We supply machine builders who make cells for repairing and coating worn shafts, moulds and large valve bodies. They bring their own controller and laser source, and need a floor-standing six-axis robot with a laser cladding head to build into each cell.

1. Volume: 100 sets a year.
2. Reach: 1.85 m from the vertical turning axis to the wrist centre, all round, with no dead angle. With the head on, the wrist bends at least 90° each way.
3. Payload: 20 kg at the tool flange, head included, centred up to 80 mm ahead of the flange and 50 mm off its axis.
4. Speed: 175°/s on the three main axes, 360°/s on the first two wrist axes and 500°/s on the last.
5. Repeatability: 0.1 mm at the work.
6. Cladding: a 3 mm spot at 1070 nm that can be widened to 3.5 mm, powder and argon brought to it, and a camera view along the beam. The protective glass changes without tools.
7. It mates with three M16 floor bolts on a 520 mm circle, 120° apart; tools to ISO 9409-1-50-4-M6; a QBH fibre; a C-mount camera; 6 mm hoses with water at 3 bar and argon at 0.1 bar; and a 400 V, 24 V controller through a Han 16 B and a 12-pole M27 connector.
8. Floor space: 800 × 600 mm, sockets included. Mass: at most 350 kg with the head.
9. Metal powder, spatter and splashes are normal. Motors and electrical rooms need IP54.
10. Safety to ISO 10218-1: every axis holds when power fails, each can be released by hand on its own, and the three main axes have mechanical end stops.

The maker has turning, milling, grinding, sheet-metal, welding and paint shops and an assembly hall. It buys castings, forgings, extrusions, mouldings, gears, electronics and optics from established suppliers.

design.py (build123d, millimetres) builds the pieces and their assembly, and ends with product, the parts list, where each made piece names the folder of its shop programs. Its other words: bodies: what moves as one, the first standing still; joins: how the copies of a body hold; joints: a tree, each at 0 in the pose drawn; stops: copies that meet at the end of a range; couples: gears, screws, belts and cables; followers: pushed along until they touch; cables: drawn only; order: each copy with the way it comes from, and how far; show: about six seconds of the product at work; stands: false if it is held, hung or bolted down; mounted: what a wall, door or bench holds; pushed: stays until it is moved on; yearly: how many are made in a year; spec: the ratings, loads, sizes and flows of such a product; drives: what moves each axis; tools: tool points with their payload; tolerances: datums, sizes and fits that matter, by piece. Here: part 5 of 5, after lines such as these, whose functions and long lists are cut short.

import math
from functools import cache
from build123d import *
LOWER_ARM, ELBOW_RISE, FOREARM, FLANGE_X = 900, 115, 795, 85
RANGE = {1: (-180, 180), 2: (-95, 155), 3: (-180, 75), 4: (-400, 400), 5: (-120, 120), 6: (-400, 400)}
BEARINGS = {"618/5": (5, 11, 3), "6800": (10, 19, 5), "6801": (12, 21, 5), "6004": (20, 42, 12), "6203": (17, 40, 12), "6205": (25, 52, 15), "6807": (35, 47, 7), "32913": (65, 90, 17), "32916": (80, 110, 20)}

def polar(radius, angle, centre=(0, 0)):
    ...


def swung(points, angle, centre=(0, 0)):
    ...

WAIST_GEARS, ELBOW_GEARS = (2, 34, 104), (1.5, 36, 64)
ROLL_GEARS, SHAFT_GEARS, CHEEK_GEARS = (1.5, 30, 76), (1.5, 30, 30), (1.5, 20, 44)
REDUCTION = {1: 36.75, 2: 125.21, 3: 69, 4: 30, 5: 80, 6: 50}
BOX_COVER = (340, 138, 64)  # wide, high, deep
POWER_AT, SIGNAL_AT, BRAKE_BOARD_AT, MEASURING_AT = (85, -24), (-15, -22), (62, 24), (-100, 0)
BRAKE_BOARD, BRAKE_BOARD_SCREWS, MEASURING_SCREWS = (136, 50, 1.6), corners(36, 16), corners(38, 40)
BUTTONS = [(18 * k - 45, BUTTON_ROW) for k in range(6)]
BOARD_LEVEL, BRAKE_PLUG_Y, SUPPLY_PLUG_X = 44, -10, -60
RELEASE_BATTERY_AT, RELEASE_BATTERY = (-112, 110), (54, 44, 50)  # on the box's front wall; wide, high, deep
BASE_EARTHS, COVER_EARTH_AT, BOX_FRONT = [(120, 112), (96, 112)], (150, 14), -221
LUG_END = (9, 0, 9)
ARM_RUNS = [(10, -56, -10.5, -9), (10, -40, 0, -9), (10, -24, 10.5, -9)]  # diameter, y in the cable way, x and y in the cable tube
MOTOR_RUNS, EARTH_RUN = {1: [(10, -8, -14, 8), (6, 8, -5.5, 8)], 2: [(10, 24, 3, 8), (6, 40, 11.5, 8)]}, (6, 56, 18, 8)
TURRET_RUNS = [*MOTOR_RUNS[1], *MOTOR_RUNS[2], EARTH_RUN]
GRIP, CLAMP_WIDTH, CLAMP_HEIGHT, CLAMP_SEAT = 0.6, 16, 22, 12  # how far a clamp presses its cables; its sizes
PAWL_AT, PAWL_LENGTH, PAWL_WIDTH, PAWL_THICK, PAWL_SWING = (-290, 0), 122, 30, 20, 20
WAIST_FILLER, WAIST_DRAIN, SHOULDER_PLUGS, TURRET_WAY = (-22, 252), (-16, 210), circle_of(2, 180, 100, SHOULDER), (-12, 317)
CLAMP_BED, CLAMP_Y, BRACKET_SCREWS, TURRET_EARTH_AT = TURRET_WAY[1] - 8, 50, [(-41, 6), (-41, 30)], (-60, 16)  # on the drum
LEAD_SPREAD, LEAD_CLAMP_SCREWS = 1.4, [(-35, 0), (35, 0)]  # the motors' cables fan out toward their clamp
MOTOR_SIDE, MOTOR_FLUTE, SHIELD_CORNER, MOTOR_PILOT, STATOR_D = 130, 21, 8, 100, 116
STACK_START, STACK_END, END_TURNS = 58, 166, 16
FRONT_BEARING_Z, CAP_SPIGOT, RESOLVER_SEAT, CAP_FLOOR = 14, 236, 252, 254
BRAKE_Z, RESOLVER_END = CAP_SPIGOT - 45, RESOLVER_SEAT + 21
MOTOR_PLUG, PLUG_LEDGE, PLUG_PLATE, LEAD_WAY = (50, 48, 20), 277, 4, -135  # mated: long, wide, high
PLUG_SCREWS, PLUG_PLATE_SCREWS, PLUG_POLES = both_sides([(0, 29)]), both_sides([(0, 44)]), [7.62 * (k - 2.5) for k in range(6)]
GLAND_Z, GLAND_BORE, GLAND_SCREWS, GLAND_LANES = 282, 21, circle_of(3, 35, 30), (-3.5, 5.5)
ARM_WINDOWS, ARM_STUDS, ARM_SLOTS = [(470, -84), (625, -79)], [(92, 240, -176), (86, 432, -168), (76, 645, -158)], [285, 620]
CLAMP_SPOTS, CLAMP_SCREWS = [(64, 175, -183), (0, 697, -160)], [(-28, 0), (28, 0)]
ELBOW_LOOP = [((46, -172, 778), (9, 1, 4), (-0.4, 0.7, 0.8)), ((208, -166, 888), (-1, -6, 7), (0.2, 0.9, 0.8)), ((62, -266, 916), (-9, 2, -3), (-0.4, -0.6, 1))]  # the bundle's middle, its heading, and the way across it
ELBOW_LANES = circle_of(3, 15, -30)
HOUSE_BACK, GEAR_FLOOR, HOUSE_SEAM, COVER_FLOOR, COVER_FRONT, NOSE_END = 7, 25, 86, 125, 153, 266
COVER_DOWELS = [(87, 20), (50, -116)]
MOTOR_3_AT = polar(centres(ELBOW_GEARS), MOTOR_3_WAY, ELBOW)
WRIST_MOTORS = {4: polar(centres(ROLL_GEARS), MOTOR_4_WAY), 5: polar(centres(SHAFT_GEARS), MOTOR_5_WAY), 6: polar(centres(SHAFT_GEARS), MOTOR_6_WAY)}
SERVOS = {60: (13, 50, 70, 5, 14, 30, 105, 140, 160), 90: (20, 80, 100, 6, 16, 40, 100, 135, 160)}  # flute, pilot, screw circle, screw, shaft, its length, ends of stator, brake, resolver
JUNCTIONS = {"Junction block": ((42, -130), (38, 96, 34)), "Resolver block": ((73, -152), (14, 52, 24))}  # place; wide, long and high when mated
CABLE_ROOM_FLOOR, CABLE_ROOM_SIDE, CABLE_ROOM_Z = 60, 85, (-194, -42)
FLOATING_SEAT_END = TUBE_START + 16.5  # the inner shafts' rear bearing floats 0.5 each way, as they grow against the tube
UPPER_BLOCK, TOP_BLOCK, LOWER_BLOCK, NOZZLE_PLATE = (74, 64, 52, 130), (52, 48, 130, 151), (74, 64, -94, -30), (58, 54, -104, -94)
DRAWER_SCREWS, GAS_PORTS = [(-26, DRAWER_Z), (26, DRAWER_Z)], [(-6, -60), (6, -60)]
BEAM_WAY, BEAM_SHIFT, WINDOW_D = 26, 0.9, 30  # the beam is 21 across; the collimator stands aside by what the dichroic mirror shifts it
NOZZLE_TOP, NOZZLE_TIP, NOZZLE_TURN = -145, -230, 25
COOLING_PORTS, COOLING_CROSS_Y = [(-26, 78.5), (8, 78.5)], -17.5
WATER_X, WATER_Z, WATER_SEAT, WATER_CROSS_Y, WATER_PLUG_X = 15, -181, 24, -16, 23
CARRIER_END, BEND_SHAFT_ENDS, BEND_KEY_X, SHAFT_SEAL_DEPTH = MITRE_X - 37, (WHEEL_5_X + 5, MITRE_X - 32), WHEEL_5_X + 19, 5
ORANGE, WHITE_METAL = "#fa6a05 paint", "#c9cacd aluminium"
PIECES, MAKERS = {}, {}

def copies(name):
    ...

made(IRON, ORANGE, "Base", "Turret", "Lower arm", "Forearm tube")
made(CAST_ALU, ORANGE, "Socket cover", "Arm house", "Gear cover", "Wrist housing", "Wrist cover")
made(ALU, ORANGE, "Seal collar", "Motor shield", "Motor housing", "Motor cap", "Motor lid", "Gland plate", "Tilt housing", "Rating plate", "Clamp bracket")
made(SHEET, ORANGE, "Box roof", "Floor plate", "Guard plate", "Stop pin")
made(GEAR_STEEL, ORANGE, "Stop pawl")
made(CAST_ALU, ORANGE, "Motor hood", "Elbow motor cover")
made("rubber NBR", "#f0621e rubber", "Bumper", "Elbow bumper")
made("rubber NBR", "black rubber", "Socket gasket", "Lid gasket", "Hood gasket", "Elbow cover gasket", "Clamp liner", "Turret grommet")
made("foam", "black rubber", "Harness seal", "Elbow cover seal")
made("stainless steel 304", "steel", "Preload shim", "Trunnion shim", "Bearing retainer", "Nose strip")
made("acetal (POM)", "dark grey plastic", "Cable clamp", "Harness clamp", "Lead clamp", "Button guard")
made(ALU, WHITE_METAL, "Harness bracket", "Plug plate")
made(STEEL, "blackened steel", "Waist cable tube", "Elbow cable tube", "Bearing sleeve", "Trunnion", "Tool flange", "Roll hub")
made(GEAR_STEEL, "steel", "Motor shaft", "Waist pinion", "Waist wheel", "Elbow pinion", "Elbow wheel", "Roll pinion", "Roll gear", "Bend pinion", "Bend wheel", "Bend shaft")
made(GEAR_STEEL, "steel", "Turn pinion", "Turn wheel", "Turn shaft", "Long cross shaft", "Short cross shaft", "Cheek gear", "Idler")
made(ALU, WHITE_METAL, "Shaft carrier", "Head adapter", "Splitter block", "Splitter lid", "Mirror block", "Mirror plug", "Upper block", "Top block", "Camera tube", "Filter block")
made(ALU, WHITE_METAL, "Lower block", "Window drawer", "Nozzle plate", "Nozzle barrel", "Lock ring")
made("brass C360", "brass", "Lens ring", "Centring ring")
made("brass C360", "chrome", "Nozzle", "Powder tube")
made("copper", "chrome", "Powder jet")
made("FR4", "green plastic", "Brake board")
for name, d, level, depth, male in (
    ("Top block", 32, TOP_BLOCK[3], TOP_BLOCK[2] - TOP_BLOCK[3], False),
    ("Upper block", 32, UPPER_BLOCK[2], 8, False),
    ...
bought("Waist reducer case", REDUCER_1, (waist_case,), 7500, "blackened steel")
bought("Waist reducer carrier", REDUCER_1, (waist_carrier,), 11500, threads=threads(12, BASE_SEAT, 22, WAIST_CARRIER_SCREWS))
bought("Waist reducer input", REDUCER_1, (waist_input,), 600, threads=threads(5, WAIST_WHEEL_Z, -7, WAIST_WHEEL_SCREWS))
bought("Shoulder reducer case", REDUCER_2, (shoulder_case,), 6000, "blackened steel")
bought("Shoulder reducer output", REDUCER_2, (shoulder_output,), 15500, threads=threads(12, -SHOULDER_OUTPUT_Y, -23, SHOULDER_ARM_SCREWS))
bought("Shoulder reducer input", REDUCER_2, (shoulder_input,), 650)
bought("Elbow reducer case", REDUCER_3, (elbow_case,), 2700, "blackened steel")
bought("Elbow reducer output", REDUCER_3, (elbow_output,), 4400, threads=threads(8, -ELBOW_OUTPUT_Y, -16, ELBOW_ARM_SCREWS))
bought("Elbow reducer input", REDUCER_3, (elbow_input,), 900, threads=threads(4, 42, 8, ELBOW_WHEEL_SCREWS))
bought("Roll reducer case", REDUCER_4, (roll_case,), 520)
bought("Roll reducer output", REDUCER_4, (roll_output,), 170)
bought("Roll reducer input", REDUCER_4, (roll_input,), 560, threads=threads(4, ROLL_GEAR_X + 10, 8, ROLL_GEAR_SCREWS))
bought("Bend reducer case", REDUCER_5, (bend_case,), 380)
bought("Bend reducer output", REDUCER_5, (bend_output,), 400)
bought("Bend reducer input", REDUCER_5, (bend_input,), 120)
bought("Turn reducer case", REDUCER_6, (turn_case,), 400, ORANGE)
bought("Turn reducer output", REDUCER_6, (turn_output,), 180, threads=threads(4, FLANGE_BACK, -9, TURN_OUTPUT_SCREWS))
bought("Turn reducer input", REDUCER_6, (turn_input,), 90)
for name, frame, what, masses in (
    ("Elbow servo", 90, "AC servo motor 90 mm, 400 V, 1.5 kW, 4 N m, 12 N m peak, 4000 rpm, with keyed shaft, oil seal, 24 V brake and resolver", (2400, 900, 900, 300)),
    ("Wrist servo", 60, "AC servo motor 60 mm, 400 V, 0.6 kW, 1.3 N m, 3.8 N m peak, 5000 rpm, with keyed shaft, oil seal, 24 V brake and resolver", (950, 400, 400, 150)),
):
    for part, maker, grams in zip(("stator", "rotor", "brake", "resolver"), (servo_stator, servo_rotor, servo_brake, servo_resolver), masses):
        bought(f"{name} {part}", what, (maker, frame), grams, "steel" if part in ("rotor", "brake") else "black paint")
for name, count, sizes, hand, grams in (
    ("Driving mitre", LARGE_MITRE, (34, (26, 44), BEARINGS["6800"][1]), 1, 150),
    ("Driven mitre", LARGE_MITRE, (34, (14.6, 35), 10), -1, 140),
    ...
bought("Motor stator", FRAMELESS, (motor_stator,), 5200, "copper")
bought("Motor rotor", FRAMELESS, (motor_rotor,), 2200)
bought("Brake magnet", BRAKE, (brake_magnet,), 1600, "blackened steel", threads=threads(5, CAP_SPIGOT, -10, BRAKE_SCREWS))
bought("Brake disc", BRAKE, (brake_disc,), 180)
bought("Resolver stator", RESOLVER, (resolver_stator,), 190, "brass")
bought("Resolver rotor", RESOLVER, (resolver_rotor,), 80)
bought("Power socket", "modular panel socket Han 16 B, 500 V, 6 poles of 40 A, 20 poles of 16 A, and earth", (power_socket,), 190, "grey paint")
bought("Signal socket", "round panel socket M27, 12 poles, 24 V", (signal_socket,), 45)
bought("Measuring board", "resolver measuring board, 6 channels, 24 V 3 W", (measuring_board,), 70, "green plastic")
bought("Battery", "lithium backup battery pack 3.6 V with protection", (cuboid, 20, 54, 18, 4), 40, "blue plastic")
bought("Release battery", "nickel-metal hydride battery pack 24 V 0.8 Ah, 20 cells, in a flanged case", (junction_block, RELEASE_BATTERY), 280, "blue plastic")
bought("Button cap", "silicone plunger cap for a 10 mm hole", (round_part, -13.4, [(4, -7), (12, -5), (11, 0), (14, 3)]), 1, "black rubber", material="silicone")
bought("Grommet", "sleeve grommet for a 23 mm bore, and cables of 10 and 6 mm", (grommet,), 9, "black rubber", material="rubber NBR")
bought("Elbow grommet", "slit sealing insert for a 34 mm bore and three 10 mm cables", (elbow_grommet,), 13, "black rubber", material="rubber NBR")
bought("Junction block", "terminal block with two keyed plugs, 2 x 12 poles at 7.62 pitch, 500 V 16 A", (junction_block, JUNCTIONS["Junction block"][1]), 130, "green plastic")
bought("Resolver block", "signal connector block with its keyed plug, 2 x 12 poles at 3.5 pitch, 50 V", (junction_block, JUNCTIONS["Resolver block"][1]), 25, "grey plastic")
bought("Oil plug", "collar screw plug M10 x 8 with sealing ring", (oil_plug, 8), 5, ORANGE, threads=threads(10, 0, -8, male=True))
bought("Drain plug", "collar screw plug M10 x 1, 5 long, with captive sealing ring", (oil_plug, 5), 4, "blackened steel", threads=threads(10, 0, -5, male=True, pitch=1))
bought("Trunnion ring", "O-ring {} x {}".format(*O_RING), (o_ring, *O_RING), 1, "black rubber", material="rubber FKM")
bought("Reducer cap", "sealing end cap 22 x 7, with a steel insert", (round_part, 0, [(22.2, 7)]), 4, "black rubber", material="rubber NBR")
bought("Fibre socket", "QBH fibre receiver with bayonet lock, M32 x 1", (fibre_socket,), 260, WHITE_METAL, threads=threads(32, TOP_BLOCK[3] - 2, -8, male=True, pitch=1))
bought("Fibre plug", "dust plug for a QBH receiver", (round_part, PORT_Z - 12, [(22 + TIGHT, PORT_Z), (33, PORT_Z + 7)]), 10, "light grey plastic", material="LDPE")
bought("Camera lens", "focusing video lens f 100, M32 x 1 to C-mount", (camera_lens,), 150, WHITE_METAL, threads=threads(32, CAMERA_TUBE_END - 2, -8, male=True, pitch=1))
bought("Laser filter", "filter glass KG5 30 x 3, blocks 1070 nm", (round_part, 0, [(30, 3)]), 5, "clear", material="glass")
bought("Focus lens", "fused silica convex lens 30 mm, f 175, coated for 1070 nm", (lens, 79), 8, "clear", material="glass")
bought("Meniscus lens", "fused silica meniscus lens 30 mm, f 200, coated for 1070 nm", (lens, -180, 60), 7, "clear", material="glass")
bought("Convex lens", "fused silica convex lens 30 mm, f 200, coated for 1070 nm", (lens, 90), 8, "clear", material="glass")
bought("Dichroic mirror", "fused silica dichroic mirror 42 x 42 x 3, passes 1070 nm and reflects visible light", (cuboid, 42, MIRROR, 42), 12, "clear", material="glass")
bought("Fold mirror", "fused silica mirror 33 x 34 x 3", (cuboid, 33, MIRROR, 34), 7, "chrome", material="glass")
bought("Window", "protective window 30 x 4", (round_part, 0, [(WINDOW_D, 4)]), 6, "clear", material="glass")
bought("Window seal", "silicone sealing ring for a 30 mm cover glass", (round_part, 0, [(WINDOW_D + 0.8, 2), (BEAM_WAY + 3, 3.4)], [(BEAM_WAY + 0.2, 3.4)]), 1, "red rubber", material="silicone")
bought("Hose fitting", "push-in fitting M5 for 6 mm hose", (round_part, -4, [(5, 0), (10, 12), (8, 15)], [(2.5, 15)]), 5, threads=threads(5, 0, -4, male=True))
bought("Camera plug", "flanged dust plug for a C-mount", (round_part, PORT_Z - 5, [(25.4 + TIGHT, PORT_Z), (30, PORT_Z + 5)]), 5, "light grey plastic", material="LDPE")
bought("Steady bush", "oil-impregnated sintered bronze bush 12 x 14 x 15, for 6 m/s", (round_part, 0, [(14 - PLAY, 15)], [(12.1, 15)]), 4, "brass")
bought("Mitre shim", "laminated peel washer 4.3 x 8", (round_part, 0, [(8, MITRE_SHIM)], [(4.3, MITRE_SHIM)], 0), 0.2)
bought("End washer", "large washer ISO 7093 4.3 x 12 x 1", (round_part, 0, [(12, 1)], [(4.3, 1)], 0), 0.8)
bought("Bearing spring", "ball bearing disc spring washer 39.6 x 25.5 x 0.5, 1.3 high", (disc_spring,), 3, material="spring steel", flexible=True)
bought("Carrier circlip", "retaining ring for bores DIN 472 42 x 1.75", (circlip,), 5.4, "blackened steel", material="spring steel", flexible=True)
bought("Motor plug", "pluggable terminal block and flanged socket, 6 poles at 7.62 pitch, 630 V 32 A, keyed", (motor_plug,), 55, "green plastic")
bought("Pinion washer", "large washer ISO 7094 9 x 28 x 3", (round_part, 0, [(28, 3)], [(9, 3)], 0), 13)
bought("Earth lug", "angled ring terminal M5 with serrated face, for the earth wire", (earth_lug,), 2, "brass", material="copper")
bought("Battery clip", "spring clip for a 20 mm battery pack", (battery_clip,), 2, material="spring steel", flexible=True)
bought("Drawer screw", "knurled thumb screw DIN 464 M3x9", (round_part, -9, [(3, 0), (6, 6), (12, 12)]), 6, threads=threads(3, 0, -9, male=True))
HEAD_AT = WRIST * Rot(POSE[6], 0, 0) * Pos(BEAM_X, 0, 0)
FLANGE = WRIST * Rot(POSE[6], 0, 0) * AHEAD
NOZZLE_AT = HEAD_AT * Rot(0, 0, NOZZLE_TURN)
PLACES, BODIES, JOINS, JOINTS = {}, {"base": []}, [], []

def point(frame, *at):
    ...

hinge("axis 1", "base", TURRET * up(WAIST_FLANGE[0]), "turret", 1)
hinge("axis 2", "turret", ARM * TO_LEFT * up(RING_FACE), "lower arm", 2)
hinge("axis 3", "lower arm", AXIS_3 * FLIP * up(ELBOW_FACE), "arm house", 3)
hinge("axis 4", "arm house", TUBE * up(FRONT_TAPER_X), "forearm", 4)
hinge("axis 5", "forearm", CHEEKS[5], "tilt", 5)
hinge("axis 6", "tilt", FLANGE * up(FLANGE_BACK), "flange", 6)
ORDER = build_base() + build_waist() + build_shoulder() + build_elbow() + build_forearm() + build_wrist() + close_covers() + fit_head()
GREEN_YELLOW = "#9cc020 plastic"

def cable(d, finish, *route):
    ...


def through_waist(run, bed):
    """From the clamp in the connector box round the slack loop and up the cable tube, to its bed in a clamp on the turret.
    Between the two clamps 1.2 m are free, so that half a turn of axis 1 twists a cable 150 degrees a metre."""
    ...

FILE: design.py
def harness():
    power = [(POWER_AT[0] + 13 * k - 26, POWER_AT[1], BOX_COVER[2] - 16) for k in range(4)]
    signal = [(MEASURING_AT[0] + 28, 14 * k - 21, BOARD_LEVEL - 16) for k in range(4)]
    cables = [cable(5, "black rubber", ("panel", (*SIGNAL_AT, BOX_COVER[2] - 14), (0, 0, -1)), ("panel", (-42, -22, 2), (-1, 0, 0)), ("panel", signal[0], (0, 0, 1)))]
    for k, plug in enumerate(swung([(SUPPLY_PLUG_X, 0), *((x, BRAKE_PLUG_Y) for x, _ in BUTTONS)], 0, BRAKE_BOARD_AT)):
        pin = Vector(POWER_AT[0] + 11 * k - 36, POWER_AT[1] + 11, BOX_COVER[2] - 16)
        end = Vector(*plug, BOARD_LEVEL - BRAKE_BOARD[2])
        bight = ((pin.X + end.X) / 2, (pin.Y + end.Y) / 2, 24)
        cables.append(cable(3, "black rubber", ("panel", pin, (0, 0, -1)), ("panel", bight, (end.X - pin.X, end.Y - pin.Y, 0)), ("panel", end, (0, 0, 1))))
    for y, finish in ((-7, "red plastic"), (-1, "black plastic")):  # the battery's leads
        cables.append(cable(1.2, finish, ("panel", (MEASURING_AT[0] - 12, y, 31), (1, 0, 0)), ("panel", (MEASURING_AT[0], y, BOARD_LEVEL - 1.6), (0, 0, 1))))
    pack = (BOX_FRONT - RELEASE_BATTERY[2], RELEASE_BATTERY_AT[0] + 12, RELEASE_BATTERY_AT[1] - 16)
    end = (BRAKE_BOARD_AT[0] + SUPPLY_PLUG_X, BRAKE_BOARD_AT[1] + 14, BOARD_LEVEL - BRAKE_BOARD[2])
    cables.append(cable(3, "black rubber", ("base", pack, (-1, 0, 0)), ("panel", (-50, 40, 10), (1, 0, 0)), ("panel", end, (0, 0, 1))))  # the release battery's lead, under the signal cables
    pin = Vector(POWER_AT[0] + 36, POWER_AT[1], BOX_COVER[2] - 16)
    cables.append(cable(4, GREEN_YELLOW, ("panel", pin - (0, 8), (0, 0, -1)), ("base lug 1", LUG_END, (0, 0, -1))))
    cables.append(cable(4, GREEN_YELLOW, ("panel", pin, (0, 0, -1)), ("panel", pin + (14.5, 14.5, -32), (1, 1, 0)), ("cover lug", LUG_END, (0, 0, -1))))
    beds = {run: (run[2] * LEAD_SPREAD, CLAMP_Y, CLAMP_BED + run[0] / 2) for run in TURRET_RUNS}
    bight = [("turret", (-12, 96, 334), (-1, 0, 0.2)), ("turret", (TURRET_EARTH_AT[0], 54, 338), (0, -1, -0.2))]
    cables.append(cable(EARTH_RUN[0], GREEN_YELLOW, ("base lug 2", LUG_END, (0, 0, 1)), ("base", (-275, 78, 84), (0, -0.6, -1)), *through_waist(EARTH_RUN, beds[EARTH_RUN]), *bight, ("turret lug", LUG_END, (0, 0, -1))))
    block, signals = (Vector(CABLE_ROOM_FLOOR - size[2], *at) for at, size in JUNCTIONS.values())
    ends = [(block + (0, 2, 0), (4, 3, -1)), (block + (0, 8, 24), (4, 3, 0)), (signals, (1, 0, 0))]
    for start, run, (x, z), end in zip((power[0], power[1], signal[1]), ARM_RUNS, ELBOW_LANES, ends):
        s = run[2]
        route = [
            ("panel", start, (0, 0, -1)),
            *through_waist(run, (TURRET_WAY[0] + s, -CLAMP_Y, TURRET_WAY[1])),
            ("turret", (TURRET_WAY[0] + s, -72, TURRET_WAY[1]), (0, -1, 0)),
            ("turret", (s - 12, -128, 316), (0.15, -1, 0)),
            ("turret", (52, -192, 316 + s), (1, 0, 0)),
            ("arm", (96 - s, -191, 0), (0, 0, 1)),
            ("arm", (CLAMP_SPOTS[0][0] - s, -191, CLAMP_SPOTS[0][1]), (0, 0, 1)),
            ("arm", (-s, -176, ARM_SLOTS[0]), (-0.2, 0.5, 1)),
            ("arm", (-s, -135, 390), (0, 0.1, 1)),
            ("arm", (-s, -125, 525), (0, 0, 1)),
            ("arm", (-s, -156, ARM_SLOTS[1]), (0, -0.5, 1)),
            *(("arm", (-s, -168, CLAMP_SPOTS[1][1] + side * CLAMP_WIDTH / 2), (0, 0, 1)) for side in (-1, 1)),
            *(("arm", Vector(at) + Vector(side) * s, way) for at, way, side in ELBOW_LOOP),
            ("arm", (-s, -150, LOWER_ARM), (0, 1, 0)),
            *(("house", (x, y, z - ELBOW_RISE), (0, 1, 0)) for y in (-15, 1)),
            ("house", *end),
        ]
        cables.append(cable(10, "black rubber", *route))
    for axis, finish in ((1, ORANGE), (2, "#8a2c08 paint")):
        motor, face, level = f"motor {axis}", MOTOR_PLUG[0] / 2, PLUG_LEDGE + PLUG_PLATE + 6
        for start, run, s, lane, (end, dip) in zip((power[axis + 1], signal[axis + 1]), MOTOR_RUNS[axis], (-1, 1), GLAND_LANES, ((level, 0), (RESOLVER_END - 4, -1.3))):
            loop = {
                1: [((-70, 124 + 5 * s, 314 + 4 * s), (-1, 1, 0.2)), ((-132, 166 - 7 * s, 490), (0, 0, 1))],
                2: [((8 + 6 * s, 185, 304 - 5 * s), (0.2, 1, 0)), ((30 - 5 * s, 242, 400), (0, 0, 1))],
            }[axis]
            gland = [*((motor, (MOTOR_SIDE / 2 + x, lane, GLAND_Z), (-1, 0, 0)) for x in (19, -13)), (motor, (face, lane, end), (-1, 0, dip))]
            cables.append(cable(run[0], finish, ("panel", start, (0, 0, -1)), *through_waist(run, beds[run]), *(("turret", *spot) for spot in loop), *gland))
        for k, pole in zip((1, 0, -1), PLUG_POLES):  # the winding's three leads
            winding = [(motor, (*polar(r, LEAD_WAY + 4 * k), z), (0, 0, -1)) for r, z in ((52.5, CAP_FLOOR), (52.5, BRAKE_Z), (52, STACK_END + END_TURNS))]
            cables.append(cable(3, "black rubber", (motor, (-face, pole, level), (-1, -0.5, -0.3)), *winding))
        brake = [(motor, (-42, -8, level - 8), (0, -1, -0.5)), *((motor, (*polar(46, LEAD_WAY), z), (0, 0, -1)) for z in (CAP_FLOOR, CAP_SPIGOT))]
        cables.append(cable(2.5, "red plastic", (motor, (-face, sum(PLUG_POLES[3:5]) / 2, level), (-1, 0, 0)), *brake))
        cables.append(cable(3, GREEN_YELLOW, (motor, (-face, PLUG_POLES[5], level), (-1, 0, -0.3)), (f"motor lug {axis}", LUG_END, (0, 0, -1))))
    back = HOUSE_BACK - SERVOS[60][8] - 12
    for k, axis in enumerate((6, 5, 4)):  # through the tunnel, so that they are plugged in before the hood goes on
        (y, z), rise, level = WRIST_MOTORS[axis], 31 + 8 * k, 7 + 8 * k
        for d, start, way, lane, plug in ((7, block + (5 + 8 * k, 19, 36), (0, 1, 1), 80, 9), (5, signals + (3 + 5.5 * k, 3, 26), (0, 0.2, 1), 87, -9)):
            tunnel = [("house", (rise, lane, height), (0, 0, 1)) for height in (-42, -14)] + [("house", (x, lane, level), (-1, 0, 0)) for x in (10, back + 10)]
            turn = ("house", (back - 18 - 8 * k, (lane + y + plug) / 2, (level + z) / 2), (0, y + plug - lane, z - level))
            cables.append(cable(d, "black rubber", ("house", start, way), *tunnel, turn, ("house", (back, y + plug, z), (1, 0, 0))))
    for d, s, start in ((8, -1, block + (0, -6, 40)), (5, 1, signals + (0, 0, 20))):
        route = [("house", start, (-1, -0.2 - 0.2 * s, 0.5)), ("house", (-18, 92, -72 + 4 * s), (0, 1, 0.3)), ("house", (-19, 138, -64 + 4 * s), (0, 1, 0)), ("house", (-46, 166, -60 + 4 * s), (-1, 0, 0))]
        cables.append(cable(d, "black rubber", *route, ("house", (MOTOR_3_AT[0] - 9 * s, 166, MOTOR_3_AT[1] + 8), (0, 0, -1))))
    return cables


# ================================================================ product
def geared(follows, drive, ratio, follower, driver, **more):
    return {"follows": follows, "drive": drive, "ratio": ratio, "between": [follower, driver], **more}


def step_up(pair):
    return -pair[2] / pair[1]


if __name__ == "__main__":
    assembly = Compound(
        children=[
            *copies("Base"),  # Base
            *copies("Oil plug"),  # Oil plug
            *copies("Seal collar"),  # Seal collar
            *copies("Collar screw"),  # Collar screw
            *copies("Waist seal"),  # Waist seal
            *copies("Stop pawl"),  # Stop pawl
            *copies("Pawl screw"),  # Pawl screw
            *copies("Box roof"),  # Box roof
            *copies("Roof screw"),  # Roof screw
            *copies("Rating plate"),  # Rating plate
            *copies("Turret"),  # Turret
            *copies("Tube seal"),  # Tube seal
            *copies("Turret grommet"),  # Turret grommet
            *copies("Waist reducer case"),  # Waist reducer case
            *copies("Waist reducer carrier"),  # Waist reducer carrier
            *copies("Waist reducer input"),  # Waist reducer input
            *copies("Waist wheel"),  # Waist wheel
            *copies("Waist wheel screw"),  # Waist wheel screw
            *copies("Waist case screw"),  # Waist case screw
            *copies("Stop pin"),  # Stop pin
            *copies("Set screw M8x20"),  # Set screw M8x20
            *copies("Nose strip"),  # Nose strip
            *copies("Strip screw"),  # Strip screw
            *copies("Waist carrier screw"),  # Waist carrier screw
            *copies("Waist cable tube"),  # Waist cable tube
            *copies("Tube screw"),  # Tube screw
            *copies("Floor plate"),  # Floor plate
            *copies("Floor screw"),  # Floor screw
            *copies("Clamp bracket"),  # Clamp bracket
            *copies("Clamp liner"),  # Clamp liner
            *copies("Cable clamp"),  # Cable clamp
            *copies("Clamp screw"),  # Clamp screw
            *copies("Lead clamp"),  # Lead clamp
            *copies("Anchor screw"),  # Anchor screw
            *copies("Earth lug"),  # Earth lug
            *copies("Earth screw"),  # Earth screw
            *copies("Motor shield"),  # Motor shield
            *copies("Bearing 6205 inner"),  # Bearing 6205 inner
            *copies("Bearing 6205 outer"),  # Bearing 6205 outer
            *copies("Bearing retainer"),  # Bearing retainer
            *copies("Retainer screw"),  # Retainer screw
            *copies("Motor shaft"),  # Motor shaft
            *copies("Motor rotor"),  # Motor rotor
            *copies("Key 6x14"),  # Key 6x14
            *copies("Key 4x8"),  # Key 4x8
            *copies("Motor seal"),  # Motor seal
            *copies("Key 6x32"),  # Key 6x32
            *copies("Motor housing"),  # Motor housing
            *copies("Motor stator"),  # Motor stator
            *copies("Shield screw"),  # Shield screw
            *copies("Motor cap"),  # Motor cap
            *copies("Bearing spring"),  # Bearing spring
            *copies("Bearing 6203 inner"),  # Bearing 6203 inner
            *copies("Bearing 6203 outer"),  # Bearing 6203 outer
            *copies("Brake magnet"),  # Brake magnet
            *copies("Brake disc"),  # Brake disc
            *copies("Brake screw"),  # Brake screw
            *copies("Cap screw"),  # Cap screw
            *copies("Resolver stator"),  # Resolver stator
            *copies("Resolver rotor"),  # Resolver rotor
            *copies("Resolver screw"),  # Resolver screw
            *copies("Plug plate"),  # Plug plate
            *copies("Motor plug"),  # Motor plug
            *copies("Plug screw"),  # Plug screw
            *copies("Gland plate"),  # Gland plate
            *copies("Grommet"),  # Grommet
            *copies("Gland screw"),  # Gland screw
            *copies("Lid gasket"),  # Lid gasket
            *copies("Motor lid"),  # Motor lid
            *copies("Lid screw"),  # Lid screw
            *copies("Waist pinion"),  # Waist pinion
            *copies("Pinion washer"),  # Pinion washer
            *copies("Pinion screw"),  # Pinion screw
            *copies("Motor screw"),  # Motor screw
            *copies("Shoulder reducer case"),  # Shoulder reducer case
            *copies("Shoulder reducer output"),  # Shoulder reducer output
            *copies("Shoulder reducer input"),  # Shoulder reducer input
            *copies("Shoulder case screw"),  # Shoulder case screw
            *copies("Shoulder motor screw"),  # Shoulder motor screw
            *copies("Input screw"),  # Input screw
            *copies("Reducer cap"),  # Reducer cap
            *copies("Lower arm"),  # Lower arm
            *copies("Bumper"),  # Bumper
            *copies("Bumper screw"),  # Bumper screw
            *copies("Elbow bumper"),  # Elbow bumper
            *copies("Shoulder arm screw"),  # Shoulder arm screw
            *copies("Arm house"),  # Arm house
            *copies("Elbow cable tube"),  # Elbow cable tube
            *copies("Elbow grommet"),  # Elbow grommet
            *copies("Elbow reducer case"),  # Elbow reducer case
            *copies("Elbow reducer output"),  # Elbow reducer output
            *copies("Elbow reducer input"),  # Elbow reducer input
            *copies("Elbow wheel"),  # Elbow wheel
            *copies("Elbow wheel screw"),  # Elbow wheel screw
            *copies("Elbow case screw"),  # Elbow case screw
            *copies("Junction block"),  # Junction block
            *copies("Junction screw"),  # Junction screw
            *copies("Resolver block"),  # Resolver block
            *copies("Elbow servo stator"),  # Elbow servo stator
            *copies("Elbow servo rotor"),  # Elbow servo rotor
            *copies("Elbow servo brake"),  # Elbow servo brake
            *copies("Elbow servo resolver"),  # Elbow servo resolver
            *copies("Elbow pinion"),  # Elbow pinion
            *copies("Elbow servo screw"),  # Elbow servo screw
            *copies("Elbow arm screw"),  # Elbow arm screw
            *copies("Elbow seal"),  # Elbow seal
            *copies("Gear cover"),  # Gear cover
            *copies("Bearing 32916 inner"),  # Bearing 32916 inner
            *copies("Bearing 32916 outer"),  # Bearing 32916 outer
            *copies("Forearm seal"),  # Forearm seal
            *copies("Forearm tube"),  # Forearm tube
            *copies("Bearing 32913 inner"),  # Bearing 32913 inner
            *copies("Bearing 32913 outer"),  # Bearing 32913 outer
            *copies("Bearing 6004 inner"),  # Bearing 6004 inner
            *copies("Bearing 6004 outer"),  # Bearing 6004 outer
            *copies("Roll hub"),  # Roll hub
            *copies("Hub seal"),  # Hub seal
            *copies("Preload shim"),  # Preload shim
            *copies("Roll hub screw"),  # Roll hub screw
            *copies("Roll reducer case"),  # Roll reducer case
            *copies("Roll reducer output"),  # Roll reducer output
            *copies("Roll reducer input"),  # Roll reducer input
            *copies("Roll case screw"),  # Roll case screw
            *copies("Roll output screw"),  # Roll output screw
            *copies("Roll gear"),  # Roll gear
            *copies("Roll gear screw"),  # Roll gear screw
            *copies("Bend shaft"),  # Bend shaft
            *copies("Steady bush"),  # Steady bush
            *copies("Shaft seal"),  # Shaft seal
            *copies("Turn shaft"),  # Turn shaft
            *copies("Shaft carrier"),  # Shaft carrier
            *copies("Carrier circlip"),  # Carrier circlip
            *copies("Carrier seal"),  # Carrier seal
            *copies("Bearing 6800 inner"),  # Bearing 6800 inner
            *copies("Bearing 6800 outer"),  # Bearing 6800 outer
            *copies("Key 3x6"),  # Key 3x6
            *copies("Driving mitre"),  # Driving mitre
            *copies("Small mitre"),  # Small mitre
            *copies("Key 3x8"),  # Key 3x8
            *copies("Bend wheel"),  # Bend wheel
            *copies("Turn wheel"),  # Turn wheel
            *copies("Cover dowel"),  # Cover dowel
            *copies("Gear cover screw"),  # Gear cover screw
            *copies("Guard plate"),  # Guard plate
            *copies("Guard screw"),  # Guard screw
            *copies("Wrist servo stator"),  # Wrist servo stator
            *copies("Wrist servo rotor"),  # Wrist servo rotor
            *copies("Wrist servo brake"),  # Wrist servo brake
            *copies("Wrist servo resolver"),  # Wrist servo resolver
            *copies("Roll pinion"),  # Roll pinion
            *copies("Wrist servo screw"),  # Wrist servo screw
            *copies("Bend pinion"),  # Bend pinion
            *copies("Turn pinion"),  # Turn pinion
            *copies("Wrist housing"),  # Wrist housing
            *copies("Bearing sleeve"),  # Bearing sleeve
            *copies("Short cross shaft"),  # Short cross shaft
            *copies("Bearing 6801 inner"),  # Bearing 6801 inner
            *copies("Bearing 6801 outer"),  # Bearing 6801 outer
            *copies("Cheek gear"),  # Cheek gear
            *copies("Mitre shim"),  # Mitre shim
            *copies("Sleeve screw"),  # Sleeve screw
            *copies("Driven mitre"),  # Driven mitre
            *copies("End washer"),  # End washer
            *copies("Mitre screw"),  # Mitre screw
            *copies("Long cross shaft"),  # Long cross shaft
            *copies("Small mitre left"),  # Small mitre left
            *copies("Tilt housing"),  # Tilt housing
            *copies("Turn reducer case"),  # Turn reducer case
            *copies("Turn reducer output"),  # Turn reducer output
            *copies("Turn reducer input"),  # Turn reducer input
            *copies("Turn case screw"),  # Turn case screw
            *copies("Tool flange"),  # Tool flange
            *copies("Flange screw"),  # Flange screw
            *copies("Bend reducer case"),  # Bend reducer case
            *copies("Bend reducer output"),  # Bend reducer output
            *copies("Bend reducer input"),  # Bend reducer input
            *copies("Bend case screw"),  # Bend case screw
            *copies("Bend output screw"),  # Bend output screw
            *copies("Bearing 618 5 inner"),  # Bearing 618 5 inner
            *copies("Bearing 618 5 outer"),  # Bearing 618 5 outer
            *copies("Trunnion"),  # Trunnion
            *copies("Trunnion seal"),  # Trunnion seal
            *copies("Trunnion ring"),  # Trunnion ring
            *copies("Pivot seal"),  # Pivot seal
            *copies("Bearing 6807 inner"),  # Bearing 6807 inner
            *copies("Bearing 6807 outer"),  # Bearing 6807 outer
            *copies("Trunnion shim"),  # Trunnion shim
            *copies("Trunnion screw"),  # Trunnion screw
            *copies("Wrist cover"),  # Wrist cover
            *copies("Idler"),  # Idler
            *copies("Wrist dowel"),  # Wrist dowel
            *copies("Wrist cover screw"),  # Wrist cover screw
            *copies("Drain plug"),  # Drain plug
            *copies("Wrist screw"),  # Wrist screw
            *copies("Elbow motor cover"),  # Elbow motor cover
            *copies("Elbow cover seal"),  # Elbow cover seal
            *copies("Elbow cover gasket"),  # Elbow cover gasket
            *copies("Elbow cover screw"),  # Elbow cover screw
            *copies("Hood gasket"),  # Hood gasket
            *copies("Motor hood"),  # Motor hood
            *copies("Hood screw"),  # Hood screw
            *copies("Socket cover"),  # Socket cover
            *copies("Power socket"),  # Power socket
            *copies("Signal socket"),  # Signal socket
            *copies("Socket screw"),  # Socket screw
            *copies("Button cap"),  # Button cap
            *copies("Button guard"),  # Button guard
            *copies("Brake board"),  # Brake board
            *copies("Measuring board"),  # Measuring board
            *copies("Battery clip"),  # Battery clip
            *copies("Battery"),  # Battery
            *copies("Board screw"),  # Board screw
            *copies("Harness seal"),  # Harness seal
            *copies("Harness bracket"),  # Harness bracket
            *copies("Harness clamp"),  # Harness clamp
            *copies("Bracket screw"),  # Bracket screw
            *copies("Release battery"),  # Release battery
            *copies("Socket gasket"),  # Socket gasket
            *copies("Box screw"),  # Box screw
            *copies("Tool dowel"),  # Tool dowel
            *copies("Head adapter"),  # Head adapter
            *copies("Tool screw"),  # Tool screw
            *copies("Splitter block"),  # Splitter block
            *copies("Splitter lid"),  # Splitter lid
            *copies("Dichroic mirror"),  # Dichroic mirror
            *copies("Splitter screw"),  # Splitter screw
            *copies("Upper block"),  # Upper block
            *copies("Convex lens"),  # Convex lens
            *copies("Meniscus lens"),  # Meniscus lens
            *copies("Lens ring"),  # Lens ring
            *copies("Hose fitting"),  # Hose fitting
            *copies("Set screw M5x5"),  # Set screw M5x5
            *copies("Block screw"),  # Block screw
            *copies("Top block"),  # Top block
            *copies("Head screw"),  # Head screw
            *copies("Fibre socket"),  # Fibre socket
            *copies("Fibre plug"),  # Fibre plug
            *copies("Mirror block"),  # Mirror block
            *copies("Branch screw"),  # Branch screw
            *copies("Mirror plug"),  # Mirror plug
            *copies("Fold mirror"),  # Fold mirror
            *copies("Set screw M3x5"),  # Set screw M3x5
            *copies("Filter block"),  # Filter block
            *copies("Laser filter"),  # Laser filter
            *copies("Camera tube"),  # Camera tube
            *copies("Camera lens"),  # Camera lens
            *copies("Camera plug"),  # Camera plug
            *copies("Lower block"),  # Lower block
            *copies("Focus lens"),  # Focus lens
            *copies("Window drawer"),  # Window drawer
            *copies("Window"),  # Window
            *copies("Window seal"),  # Window seal
            *copies("Drawer screw"),  # Drawer screw
            *copies("Nozzle plate"),  # Nozzle plate
            *copies("Centring ring"),  # Centring ring
            *copies("Set screw M3x8"),  # Set screw M3x8
            *copies("Plate screw"),  # Plate screw
            *copies("Nozzle barrel"),  # Nozzle barrel
            *copies("Lock ring"),  # Lock ring
            *copies("Nozzle"),  # Nozzle
            *copies("Powder jet"),  # Powder jet
            *copies("Powder tube"),  # Powder tube
            *copies("Adapter screw"),  # Adapter screw
        ]
    )

product = {
    "name": "Six-axis laser cladding robot",
    "yearly": 100,

    "pieces": PIECES,
    "bodies": BODIES,
    "joins": JOINS,
    "joints": JOINTS,
    "couples": [
        geared("waist input", "axis 1", REDUCTION[1], "Waist reducer input-1", "Waist reducer carrier-1", unit=True),
        geared("rotor 1", "waist input", step_up(WAIST_GEARS), "Waist pinion-1", "Waist wheel-1"),
        geared("rotor 2", "axis 2", REDUCTION[2], "Shoulder reducer input-1", "Shoulder reducer output-1", unit=True),
        geared("elbow input", "axis 3", REDUCTION[3], "Elbow reducer input-1", "Elbow reducer output-1", unit=True),
        geared("rotor 3", "elbow input", -step_up(ELBOW_GEARS), "Elbow pinion-1", "Elbow wheel-1"),
        geared("roll input", "axis 4", -REDUCTION[4], "Roll reducer input-1", "Roll reducer output-1", unit=True),
        geared("rotor 4", "roll input", step_up(ROLL_GEARS), "Roll pinion-1", "Roll gear-1"),
        geared("bend input", "axis 5", -REDUCTION[5], "Bend reducer input-1", "Bend reducer output-1", unit=True),
        geared("idler 5", "bend input", 1 / step_up(CHEEK_GEARS), "Idler-1", "Cheek gear-3"),
        geared("cross shaft 5", "idler 5", step_up(CHEEK_GEARS), "Cheek gear-1", "Idler-1"),
        geared("shaft 5", "cross shaft 5", 1, "Driving mitre-1", "Driven mitre-1"),
        geared("rotor 5", "shaft 5", step_up(SHAFT_GEARS), "Bend pinion-1", "Bend wheel-1"),
        geared("turn input", "axis 6", -REDUCTION[6], "Turn reducer input-1", "Turn reducer output-1", unit=True),
        geared("pivot shaft", "turn input", -1, "Small mitre left-2", "Small mitre-2"),
        geared("idler 6", "pivot shaft", 1 / step_up(CHEEK_GEARS), "Idler-2", "Cheek gear-4"),
        geared("cross shaft 6", "idler 6", step_up(CHEEK_GEARS), "Cheek gear-2", "Idler-2"),
        geared("shaft 6", "cross shaft 6", 1, "Small mitre-1", "Small mitre left-1"),
        geared("rotor 6", "shaft 6", step_up(SHAFT_GEARS), "Turn pinion-1", "Turn wheel-1"),
    ],
    "followers": [{"joint": "pawl", "between": ["Stop pawl-1", "Stop pin-1"], "pushed": True}],
    "stops": [{"joint": "pawl", "at": PAWL_SWING, "between": ["Stop pawl-1", "Base-1"]}, {"joint": "pawl", "at": -PAWL_SWING, "between": ["Stop pawl-1", "Base-1"]}],
    # The wrist is a differential: motor 5 also turns with axis 4, and motor 6 with both 4 and 5; "with" and the couples name one each
    # A rating is the motor's times its ratio at 80%, or what the reducer bears if that is less.
    "drives": [
        {"joint": "axis 1", "by": ["Motor stator-1", "Motor rotor-1"], "rated": 980, "peak": 2450, "speed": 175, "brake": True},
        {"joint": "axis 2", "by": ["Motor stator-2", "Motor rotor-2"], "rated": 1500, "peak": 4000, "speed": 175, "brake": True},
        {"joint": "axis 3", "by": ["Elbow servo stator-1", "Elbow servo rotor-1"], "rated": 390, "peak": 1050, "speed": 175, "brake": True},
        {"joint": "axis 4", "by": ["Wrist servo stator-1", "Wrist servo rotor-1"], "rated": 54, "peak": 100, "speed": 360, "brake": True},
        {"joint": "axis 5", "by": ["Wrist servo stator-2", "Wrist servo rotor-2"], "rated": 44, "peak": 96, "speed": 360, "brake": True, "with": "axis 4"},
        {"joint": "axis 6", "by": ["Wrist servo stator-3", "Wrist servo rotor-3"], "rated": 17, "peak": 39, "speed": 500, "brake": True, "with": "axis 5"},
    ],
    "tools": [{"on": "Tool flange-1", "at": point(FLANGE, 0, 0, FLANGE_X), "payload_kg": 20}],
    # Rails, all but the hand release from the controller's cabinet, whose two-channel stop circuit cuts the six drives and the brake rail:
    #   motor power, 3 x 400 V from each drive through the power socket: 11 A (30 A peak) on 1.5 mm2 for motors 1 and 2, 3 A (9 A) on 0.75 mm2 for 3, 1.5 A (4.5 A) on 0.5 mm2 for 4 to 6
    #   earth, from the power socket to a stud in the base and one in the socket cover, on 4 mm2 from the base to a stud on the turret, and in each power cable, as thick as a phase, to its motor's frame
    #   brakes, 24 V 3 A, fused at 4 A in the cabinet, through the power socket to the brake board, where a diode from the release line, or the MOSFET of a guarded button, feeds each brake
    #   hand release, 24 V from the release battery to the buttons' MOSFETs alone; a step-up charger on the brake board refills it from the brake rail
    #   measuring, 24 V 0.2 A and the serial link through the signal socket to the measuring board; its battery keeps the turn counts
    # The board's six brake leads run on in the power cables, which are drawn from the back of the power socket
    # Motors 1 and 2 each have a power cable (phases, earth, brake) to a plug under the lid, whose earth pole has a lead to a stud in the cap, and a resolver cable to the measuring board.
    # Motors 3 to 6 share two power cables and one signal cable as far as the junction and resolver blocks, and have two leads each from there.
    # The cables through the axes are robot cables, rated for a twist of 180 degrees a metre each way.
    # At the elbow 0.73 m are free. The upper clamp is closed with axis 3 in the middle of its range, so that its ends twist a cable 175 degrees a metre.
    "cables": harness(),
    "order": ORDER,
    # The ranges are the bare arm's. With this head, the controller keeps axis 5 within 103 each way, as a powder tube would meet the wrist when axis 6 turns it there.
    "show": [
        {"move": dict(zip((f"axis {k}" for k in RANGE), angles)), "seconds": seconds}
        for angles, seconds in (
            ((-30, 35, 20, -12, -55, 15), 1.2),
            ((20, 35, 20, -12, -55, 15), 1),
            ((20, 46, 2, -12, -48, 15), 0.5),
            ((-30, 46, 2, -12, -48, 15), 1),
            ((-10, 36, 14, 30, -50, 10), 0.8),
            ((10, 5, -45, -12, 68, 15), 1.2),
            ((0, 0, 0, 0, 0, 0), 0.8),
        )
    ],
    # The gear cover's dowels are pressed into the arm house and slide in the cover; both pairs of holes are held to a close position.
    # The floating bearing and the steady bush must slide, so their bores are never under size.
    "tolerances": {
        **{name: {"features": [{"at": [HOUSE_SEAM + depth, y, z], "d": 6, "size": "H7", "position": 0.025} for y, z in COVER_DOWELS]} for name, depth in (("Arm house", -5), ("Gear cover", 5))},
        "Forearm tube": {"features": [{"at": [0, 0, FLOATING_SEAT_END - 6], "d": BEARINGS["6004"][1], "size": "H7"}]},
        "Bend shaft": {"features": [{"at": [0, 0, sum(BEND_SHAFT_ENDS) / 2], "d": 14, "size": [0, 0.16]}]},
    },
    "stands": False,
    "mounted": ["Base-1"],
    "spec": {
        "grams": 291300,
        "volts": 400,
        "loads": [{"on": "Tool flange-1", "newtons": 200, "way": [0, 0, -1]}],
        "mates": [["Tool flange-1", "PCD 50"], ["Base-1", "PCD 520"]],
        "flows": [
            {"of": "argon", "bar": 0.1, "in": point(HEAD_AT, GAS_PORTS[0][0], LOWER_BLOCK[1] / 2 + 13, GAS_PORTS[0][1]), "out": point(HEAD_AT, 0, 0, NOZZLE_TIP + 2), "bore": 2},
            {"of": "water", "bar": 3, "in": point(NOZZLE_AT, -WATER_X, WATER_SEAT + 13, WATER_Z), "out": point(NOZZLE_AT, WATER_X, WATER_SEAT + 13, WATER_Z), "bore": 2},
            {"of": "water", "bar": 3, **{end: point(HEAD_AT, x, -UPPER_BLOCK[1] / 2 - BEAM_SHIFT - 13, z) for end, (x, z) in zip(("in", "out"), COOLING_PORTS)}, "bore": 2},
        ],
    },
}
